**Kick-off: small shaft coupling for servo drives**

Our customers build compact servo axes. They need a flexible coupling between a motor or gearbox and an encoder or small ball screw. The two shafts never line up exactly, and positioning suffers if the coupling has play or winds up. Please design one size, for 5,000 a year. It sells in the middle of the market: sound, but not a premium item.

**Fits to**
- Two plain 10 mm h6 shafts without flat or keyway, each with at least 15 mm of free end. Light marks on the shafts are acceptable.
- A motor bracket with a window on one side only. The fitter works through it with a hand tool and can turn the drive.

**Targets**
- Space: 28 mm diameter and 42 mm length, including any movement in service.
- Mass: under 90 g.
- Torque: 1.8 N m continuous in both directions, with brief peaks of 3.5 N m.
- No backlash. Wind-up under 0.1 degree at 1.8 N m.
- Speed: up to 12,000 rpm.
- Misalignment, each taken alone: 1.5 degrees of angle, 0.1 mm of parallel offset, 1.0 mm closing and 0.4 mm opening along the axis.
- Push along the shafts: under 20 N at full axial movement, to spare encoder bearings.
- Surroundings: -20 to +100 °C, oil mist and some condensation, under a machine cover.
- Life: 10,000 running hours without lubrication. A damaged coupling is replaced whole.

**Making it**

We are a drive-components firm with general machining, grinding, presswork, thin-metal forming, welding, bonding and finishing. Outside suppliers cover castings, mouldings, sintered parts, springs, fasteners, heat treatment and plating.

---

**Stiff in twist, soft in everything else**

The wind-up limit sets the character of this coupling. A twist of 0.1 degree at 1.8 N m means at least 1,030 N m/rad. Yet 1 mm of closing may push with only 20 N. I add some margin and design for 2 N m steady, 4 N m peaks, 15,000 rpm, 1.3 mm closing, 0.5 mm opening, 2 degrees and 0.15 mm offset. These misalignments share one allowance: one at its limit, or a part of each.

**A folded tube instead of a slit bar**

The cheapest candidate is one bar with a helical slit. At the full 28 mm diameter, in steel with a 10 mm hole, take three turns 1.5 mm thick. The strip works in bending, so its stiffness is EI/L: 193,000 × 91 / 179, or about 100 N m/rad. A single turn gives about 300. Both miss 1,030 by a wide margin.

A thin bellows carries torque as shear round a closed tube, while its folds bend easily. It has no sliding joint, so there is no play. I choose a bellows between two identical hubs. The whole is 25 mm in diameter and 37 mm long.

**Three thin plies in the bellows**

The bellows has five folds at 2.1 mm pitch, with a 17 mm bore at the roots and 24.5 mm crests. Its wall is three plies of 0.055 mm, 0.165 mm in all, free to slide on each other between the end welds.

In twist the plies add up. Shear is highest at the roots: 2,000 / (2π × 8.58² × 0.165) = 26 MPa at 2 N m. I estimate 1,400 N m/rad from weld to weld. Two plies would give two thirds of that, about 930, and miss the wind-up target.

In bending, stiffness goes with the cube of thickness. One solid 0.165 mm wall would be nine times as stiff as three free plies, and the push on the bearings would rise nearly as much. With free plies I estimate 10 N/mm, so 1.3 mm of closing pushes with 13 N.

Each fold is 1.3 mm wide with a 0.8 mm gap to the next. Closing by 1.3 mm takes 0.26 mm from each pitch, so the folds stay apart. At 2 degrees the crest edge moves 12.25 × sin 2° = 0.43 mm, spread over five folds. An offset of 0.15 mm closes the end folds most, by 6 × 0.15 / 10.5² × 2.1 × 12.25 = 0.21 mm.

**Forming the bellows**

Annealed 304 strip is rolled and seam-welded into three tubes. These are telescoped and hydroformed together. The crest is 1.41 times the tube's outside diameter, within the 1.5 I allow for this forming. The seam on the outer tube is rolled down to 0.03 mm proud.

The former makes six pitches, 12.6 mm long, and ends at mid-crest. The extra half fold at each end is the metal for the necks, which are swaged down to 20 mm on the hubs themselves. No separate fit between neck and hub has to be held.

**Joining foil to hub**

Aluminium hubs with bonded necks would be lighter. The glue would carry the torque when cold, but I don't want 10,000 hours at 100 °C in oil mist to rest on it. The mass limit doesn't force the choice, so the hubs are 304 too and the joint is a weld.

Each hub has a 19.67 mm spigot, 3 mm long, that backs the foil. A shallow groove at its root takes the crimped foot of the neck and holds it tight for welding. The rim flares out to 20.6 mm and lies on the hub's shoulder, where a laser welds it all round through all plies. The first fold starts 4.15 mm from the shoulder, which leaves the beam a way in. Weld shear at 2 N m is 2,000 / (2π × 10.3² × 0.165) = 18 MPa.

**Holding a plain shaft**

A slit clamp hub grips without marking. With an M3 screw, a cross slot and an unbroken ring for the weld, it needs about 11.5 mm of hub length. The coupling would be 41 mm long, which just fits. But it adds two slots and a counterbored screw hole to 10,000 hubs a year, and the brief accepts marks. I use set screws.

An M4 screw at 1.7 N m presses with about 1.7 / (0.2 × 0.004) = 2,100 N, less the drag of its locking patch. With friction of 0.15 at its point and at the opposite wall, one screw holds 3.2 N m, which is below the peak. Two screws opposite each other only press on each other through the shaft and also hold 3.2 N m. Two at 90 degrees push the shaft into the bore wall with 3,000 N as well: (4,200 + 3,000) × 0.15 × 0.005 = 5.4 N m, before counting the bite of the cup points.

The screws of both hubs are in line, so the fitter reaches all four through the window within a quarter turn of the drive.

**The hub round its screws**

The hub body is 25 mm in diameter and 9.5 mm long, so its rim stands just outside the crests. The wall beside the bore is 7.5 mm. An M4 × 6 screw ends 1.6 mm below the surface when tight, with 4.6 mm of full thread engaged. An M4 × 8 would stand 0.4 mm proud. The screw axis is 4.5 mm from the end face, which leaves 2.5 mm of metal beside the hole.

The hub is turned from bar. Bore, spigot and shoulder are cut in one chucking so that they run true. A second chucking finishes the outer end. The holes are then drilled, countersunk and tapped on the mill. The 10 H7 bore is reamed last, which clears the burrs of the cross holes. The hubs are tumbled and passivated before welding, because acid would stay under the necks afterwards.

**Bought parts**

Only the four screws are bought: ISO 4029 M4 × 6, cup point, 45H, with a locking patch and a 2 mm socket. They are blackened alloy steel, hard enough to bite into an unhardened shaft.

**Assembly on one mandrel**

1. Stand the first hub on a 10 mm mandrel, spigot up.
2. Lay the formed bellows over the spigot.
3. Slide the second hub down, with its tapped holes in line with the first.
4. Swage both necks over the spigots and crimp them into the grooves.
5. Weld both rims with the folds at their free length, then pull the mandrel.
6. Run in the screws until their points stand 1 mm clear of the bores.

**Check against the brief**

- **Shafts and access:** met. Each bore is 12.5 mm deep, for at least 15 mm of free shaft, and a 2 mm hex key does all the fitting.
- **Space:** met, against 28 × 42 mm. It is 25 × 37 mm at rest. At 2 degrees the rims sweep about 26.3 mm, and at full stretch the length is 37.5 mm.
- **Mass:** met, at 75 g against 90: hubs 69, bellows 4.4, screws 1.6.
- **Continuous torque:** shear in the bellows is low, at 26 MPa for 2 N m in either direction, against a shear yield of about 120 MPa; endurance with misalignment is to be tested.
- **Peak torque:** to be tested. Grip is 5.4 N m by friction, before the patch's drag is taken off. If that takes more than 0.6 of the 1.7 N m, the grip falls below 3.5 N m, so the screws must be ordered with less drag than that. I estimate that the bellows buckles in twist at 4.7 N m when fully closed.
- **Backlash:** met, as every joint is welded or preloaded.
- **Wind-up:** estimated at 0.07 degree at 1.8 N m; to be tested.
- **Speed:** to be tested. Screws in line on one side leave about 8 g mm of unbalance, or 13 N at 12,000 rpm. Access doesn't call for this, as the fitter can turn the drive. Before release each hub needs a balancing cut opposite its screws, which isn't in the model yet.
- **Misalignment:** the folds stay clear at each limit; fatigue is to be tested. Full offset and full closing together at peak torque would set the folds.
- **Push on bearings:** estimated at 13 N at 1.3 mm; to be tested.
- **Temperature:** stainless hubs grow more than the steel screws and shafts, which eases the grip; this and the screws' locking patch are to be tested at 100 °C.
- **Damp:** hubs and bellows are stainless. The blackened screws will stain first; to be tested.
- **Life:** to be tested. It needs no lubricant.
- **Price:** not costed. I expect machining the hubs to be the main expense.

Two more weak spots remain. A hard squeeze by hand sets the folds, so the coupling is packed against crushing. The swaging of the necks must be proved on first pieces.

design.py (build123d, millimetres) builds the pieces and their assembly, and ends with product, the parts list, where each made piece names the folder of its shop programs. Its other words: bodies: what moves as one, the first standing still; joins: how the copies of a body hold; joints: a tree, each at 0 in the pose drawn; flexible: thin and springy; springs: their two ends; order: each copy with the way it comes from, and how far; show: about six seconds of the product at work; stands: false if it is held, hung or bolted down; set: formed after fitting; comes_out: pulls right out; spins: how it spins; flexes: a piece that bends as the hinge; hosted: borne by the machine named in part_of; part_of: the larger machine; yearly: how many are made in a year; spec: the ratings, loads, sizes and flows of such a product; turn: leaves its place by turning.

FILE: design.py
"""Bellows coupling 25 x 37 with set screws, for two 10 mm shafts: 2 N m, 15,000 rpm."""
from math import cos, radians

from build123d import *

LENGTH = 37
MATERIAL = "stainless steel 304"

# Hub
HUB_D = 25
HUB_L = 9.5
RIM_CHAMFER = 0.4
BORE = 10  # ISO 286 H7, for a plain h6 shaft; the same in the lower hub
BORE_CHAMFER = 0.5
SPIGOT_L = 3  # carries the neck, and has a relief groove at its root in the form of the neck's foot
NOSE_R = 0.8  # the spigot's rounded end, which stays clear of the first root
INNER_CHAMFER = 0.3  # at the inner end of the bore

# Set screws: ISO 4029, thread ISO 261, for a 2 mm ISO 2936 key
SCREW_D = 4
SCREW_PITCH = 0.7
SCREW_L = 6
SCREW_CHAMFER = 0.4
SOCKET_AF = 2
SOCKET_DEPTH = 2.5
CUP_D = 2
SCREW_Z = 4.5
SCREW_SPREAD = 90
SINK_D = 5
SCREW_SUNK = 0.5  # below the hub's surface when backed off
BITE = 0.1  # of the cup into the shaft at 1.7 N m

# Bellows: hydroformed from annealed, seam-welded tube; the folds keep the hardness that forming gives them
FOLDS = 5
FOLD_PITCH = 2.1
FOLD_W = 1.3
CREST_D = 24.5
TUBE_BORE = 17  # the roots keep it
PLY, PLIES = 0.055, 3  # telescoped tubes that slide on each other between the welds, drawn as one wall
NECK_D = 20
CRIMP_R, CRIMP_ANGLE = 1.5, 25  # the neck's foot is rolled into the spigot's groove, which holds it tight for welding
FLARE_R = 0.5  # its rim turns outward, lies flat on the hub's shoulder and is welded there
SEAM_H = 0.03  # the outer tube's lengthwise weld, rolled nearly flush
SEAM_ARC, SEAM_ANGLE = 5, -105  # its width and its place about the axis

TORQUE = 2  # N m, and twice that as a brief peak
SQUEEZE, STRETCH = 1.3, 0.5  # along the axis
TILT = 2  # degrees between the shafts; one misalignment at its limit, or a share of each

WALL = PLIES * PLY
ROOT_D = TUBE_BORE + 2 * WALL
SPIGOT_D = NECK_D - 2 * WALL
FOOT_D = NECK_D + 2 * FLARE_R - 2 * (FLARE_R + CRIMP_R) * (1 - cos(radians(CRIMP_ANGLE)))
BELLOWS_L = LENGTH - 2 * HUB_L
FORMED_L = (FOLDS + 1) * FOLD_PITCH  # before swaging, with half a fold at each end for the necks
GAP = FOLD_PITCH - FOLD_W
NECK_L = (BELLOWS_L - FOLDS * FOLD_PITCH - GAP) / 2
SCREW_TOP = HUB_D / 2 - SCREW_SUNK
SCREW_TRAVEL = SCREW_TOP - SCREW_L - BORE / 2 + BITE  # the shaft stops it


def screw_places(radius):
    """Places on the axes of a hub's two screws, with z pointing out of the hub."""
    return [Rot(Z=angle) * Pos(radius, 0, SCREW_Z) * Rot(Y=90) for angle in (0, SCREW_SPREAD)]


def neck_foot(inset, z):
    """Flare and crimp of a neck that stands on a shoulder at z, inset from the neck's outside."""
    with BuildLine():
        flare = JernArc((FOOT_D / 2, z + WALL - inset), (-1, 0), FLARE_R + inset, -90 - CRIMP_ANGLE)
        crimp = JernArc(flare @ 1, flare % 1, CRIMP_R - inset, CRIMP_ANGLE)
    return flare, crimp


def make_hub():
    top = HUB_L + SPIGOT_L
    flare, crimp = neck_foot(WALL, HUB_L)
    with BuildPart() as hub:
        with BuildSketch(Plane.XZ) as section:
            with BuildLine():
                add([flare, crimp])
                Polyline(crimp @ 1, (SPIGOT_D / 2, top), (BORE / 2, top), (BORE / 2, 0), (HUB_D / 2, 0), (HUB_D / 2, HUB_L), flare @ 0)
            make_face()
            chamfer(section.vertices().group_by(Axis.X)[-1], RIM_CHAMFER)
            chamfer(section.vertices().sort_by_distance((BORE / 2, 0))[0], BORE_CHAMFER)
            chamfer(section.vertices().sort_by_distance((BORE / 2, top))[0], INNER_CHAMFER)
            fillet(section.vertices().sort_by_distance((SPIGOT_D / 2, top))[0], NOSE_R)
        revolve(axis=Axis.Z)
        with Locations(*screw_places(HUB_D / 2)):
            CounterSinkHole(SCREW_D / 2, SINK_D / 2, depth=HUB_D / 2, counter_sink_angle=90)
    return hub.part


def bellows_face(inset):
    """One face of the wall as (r, z), inset from the outside: neck, U-shaped roots and crests, neck. The formed length starts at z = 0."""
    neck, root, crest = (d / 2 - inset for d in (NECK_D, ROOT_D, CREST_D))
    root_r, crest_r = GAP / 2 + inset, FOLD_W / 2 - inset
    shoulder_r = neck - root - root_r
    start = (FORMED_L - BELLOWS_L) / 2
    flare, crimp = neck_foot(inset, start)
    with BuildLine() as face:
        add([flare, crimp])
        here = Line(crimp @ 1, (neck, start + NECK_L - inset - shoulder_r)) @ 1
        mirror(face.edges(), about=Plane.XZ.offset(-FORMED_L / 2))  # the upper neck
        here = JernArc(here, (0, 1), shoulder_r, 90) @ 1
        here = JernArc(here, (-1, 0), root_r, -180) @ 1
        for _ in range(FOLDS):
            here = Line(here, (crest - crest_r, here.Y)) @ 1
            here = JernArc(here, (1, 0), crest_r, 180) @ 1
            here = Line(here, (root + root_r, here.Y)) @ 1
            here = JernArc(here, (-1, 0), root_r, -180) @ 1
        JernArc(here, (1, 0), shoulder_r, 90)
    return face.wire()


def make_bellows():
    with BuildPart() as bellows:
        for outer, inner, arc in ((0, WALL, 360), (-SEAM_H, PLY, SEAM_ARC)):  # the wall, then its seam
            outside, inside = bellows_face(outer), bellows_face(inner)
            with BuildSketch(Plane.XZ):
                with BuildLine():
                    add([outside, inside])
                    for end in (0, -1):
                        Line(*(face.vertices().sort_by(Axis.Y)[end] for face in (outside, inside)))
                make_face()
            revolve(axis=Axis.Z, revolution_arc=arc)
    return bellows.part


def make_set_screw():
    point_l, cup_depth = (SCREW_D - CUP_D) / 2, CUP_D / 4
    with BuildPart() as screw:
        with BuildSketch(Plane.XZ) as section:
            Polygon((0, 0), (0, cup_depth - SCREW_L), (CUP_D / 2, -SCREW_L), (SCREW_D / 2, point_l - SCREW_L), (SCREW_D / 2, 0), align=None)
            chamfer(section.vertices().sort_by_distance((SCREW_D / 2, 0))[0], SCREW_CHAMFER)
        revolve(axis=Axis.Z)
        with BuildSketch():
            RegularPolygon(SOCKET_AF / 2, 6, major_radius=False)
        extrude(amount=-SOCKET_DEPTH, mode=Mode.SUBTRACT)
    return screw.part


# The hubs face each other with their screws in line, toward the front.
TO_FRONT = Rot(Z=-90 - SCREW_SPREAD / 2)
HUB_PLACES = (TO_FRONT, Pos(Z=LENGTH) * Rot(Y=180) * TO_FRONT)
SCREW_PLACES = [hub * place for hub in HUB_PLACES for place in screw_places(SCREW_TOP)]

if __name__ == "__main__":
    hub, set_screw = make_hub(), make_set_screw()
    assembly = Compound(children=[
        *[place * hub for place in HUB_PLACES],  # Hub
        Pos(Z=(LENGTH - FORMED_L) / 2) * Rot(Z=SEAM_ANGLE) * make_bellows(),  # Bellows-1
        *[place * set_screw for place in SCREW_PLACES],  # Set screw
    ])

SCREWS = {f"Set screw-{n}": Plane(place) for n, place in enumerate(SCREW_PLACES, 1)}
TIGHT = round(360 * SCREW_TRAVEL / SCREW_PITCH)
OUT = -round(360 * (SCREW_L + SCREW_SUNK) / SCREW_PITCH)
UP = [0, 0, 1]

product = {
    "name": "Stainless bellows coupling with set screws",
    "yearly": 5000,
    "part_of": "servo drive",
    "stands": False,  # it hangs between the drive's two shafts
    "pieces": {
        "Hub": {"folder": "hub", "material": MATERIAL, "finish": "stainless steel"},
        "Bellows": {"folder": "bellows", "material": MATERIAL, "finish": "stainless steel", "flexible": True, "set": True},
        "Set screw": {"bought": "ISO4029 M4x6 cup point set screw, 45H, with DIN 267-28 locking patch", "material": "alloy steel 42CrMo4", "finish": "blackened steel", "grams": 0.4,
                      "threads": [{"male": True, "d": SCREW_D, "pitch": SCREW_PITCH, "from": [0, 0, 0], "to": [0, 0, -SCREW_L]}]},
    },
    "bodies": {"driving hub": ["Hub-1", "Bellows-1"], "driven hub": ["Hub-2"], **{screw: [screw] for screw in SCREWS}},
    # Each neck is crimped, then laser-welded all round through all plies of its rim, under argon, with both hubs on one mandrel.
    "joins": [["Bellows-1", hub, how] for hub in ("Hub-1", "Hub-2") for how in ("weld", "crimp")],
    "joints": [
        # The driven hub follows its shaft, whose bearings limit the travel; the bellows springs back.
        # It tilts about any cross axis, and also takes 0.15 of parallel offset by bending into an S
        {"name": "flex", "type": "turn-slide", "on": "driving hub", "moves": "driven hub", "at": [0, 0, LENGTH / 2], "axis": UP, "about": [0, 1, 0],
         "range": {"slide": [-SQUEEZE, STRETCH], "turn": [-TILT, TILT]}, "flexes": "Bellows-1", "hosted": True},
        *[{"name": screw, "type": "screw", "on": "driving hub" if seat.origin.Z < LENGTH / 2 else "driven hub", "moves": screw,
           "at": seat.origin, "axis": -seat.z_dir, "pitch": SCREW_PITCH, "range": [OUT, TIGHT], "comes_out": True} for screw, seat in SCREWS.items()],
    ],
    "springs": [{"copy": "Bellows-1", "from": ["driving hub", [0, -NECK_D / 2, HUB_L]], "to": ["driven hub", [0, -NECK_D / 2, LENGTH - HUB_L]]}],
    "spins": {"axis": UP, "at": [0, 0, 0]},  # the drive's shaft turns it, in the drive's bearings
    "order": [
        {"put": ["Hub-1"]},
        {"put": ["Bellows-1"], "from": UP, "travel": 2 * SPIGOT_L},
        {"put": ["Hub-2"], "from": UP, "travel": 2 * SPIGOT_L},
        # The screws go in after swaging and welding.
        *[{"put": [screw], "from": seat.z_dir, "travel": SCREW_L + 2} for screw, seat in SCREWS.items()],
    ],
    "show": [
        {"move": {screw: TIGHT for screw in SCREWS}, "seconds": 1.2},
        {"move": {"flex.slide": -SQUEEZE}, "seconds": 0.6},
        {"move": {"flex.slide": STRETCH}, "seconds": 0.6},
        {"move": {"flex.slide": 0, "flex.turn": TILT}, "seconds": 0.5},
        {"move": {"flex.turn": -TILT}, "seconds": 0.6},
        {"move": {"flex.turn": 0}, "seconds": 0.3},
        {"move": {"spin": 360}, "seconds": 2.5, "steady": True},
    ],
    "spec": {
        "size": [HUB_D, HUB_D, LENGTH],
        "grams": 75,
        "mates": [["Hub-1", f"bore {BORE} H7"], ["Hub-2", f"bore {BORE} H7"]],
        "loads": [{"joint": "spin", "newton_metres": TORQUE}],  # passes from hub to hub through the bellows, not through a joint
    },
}
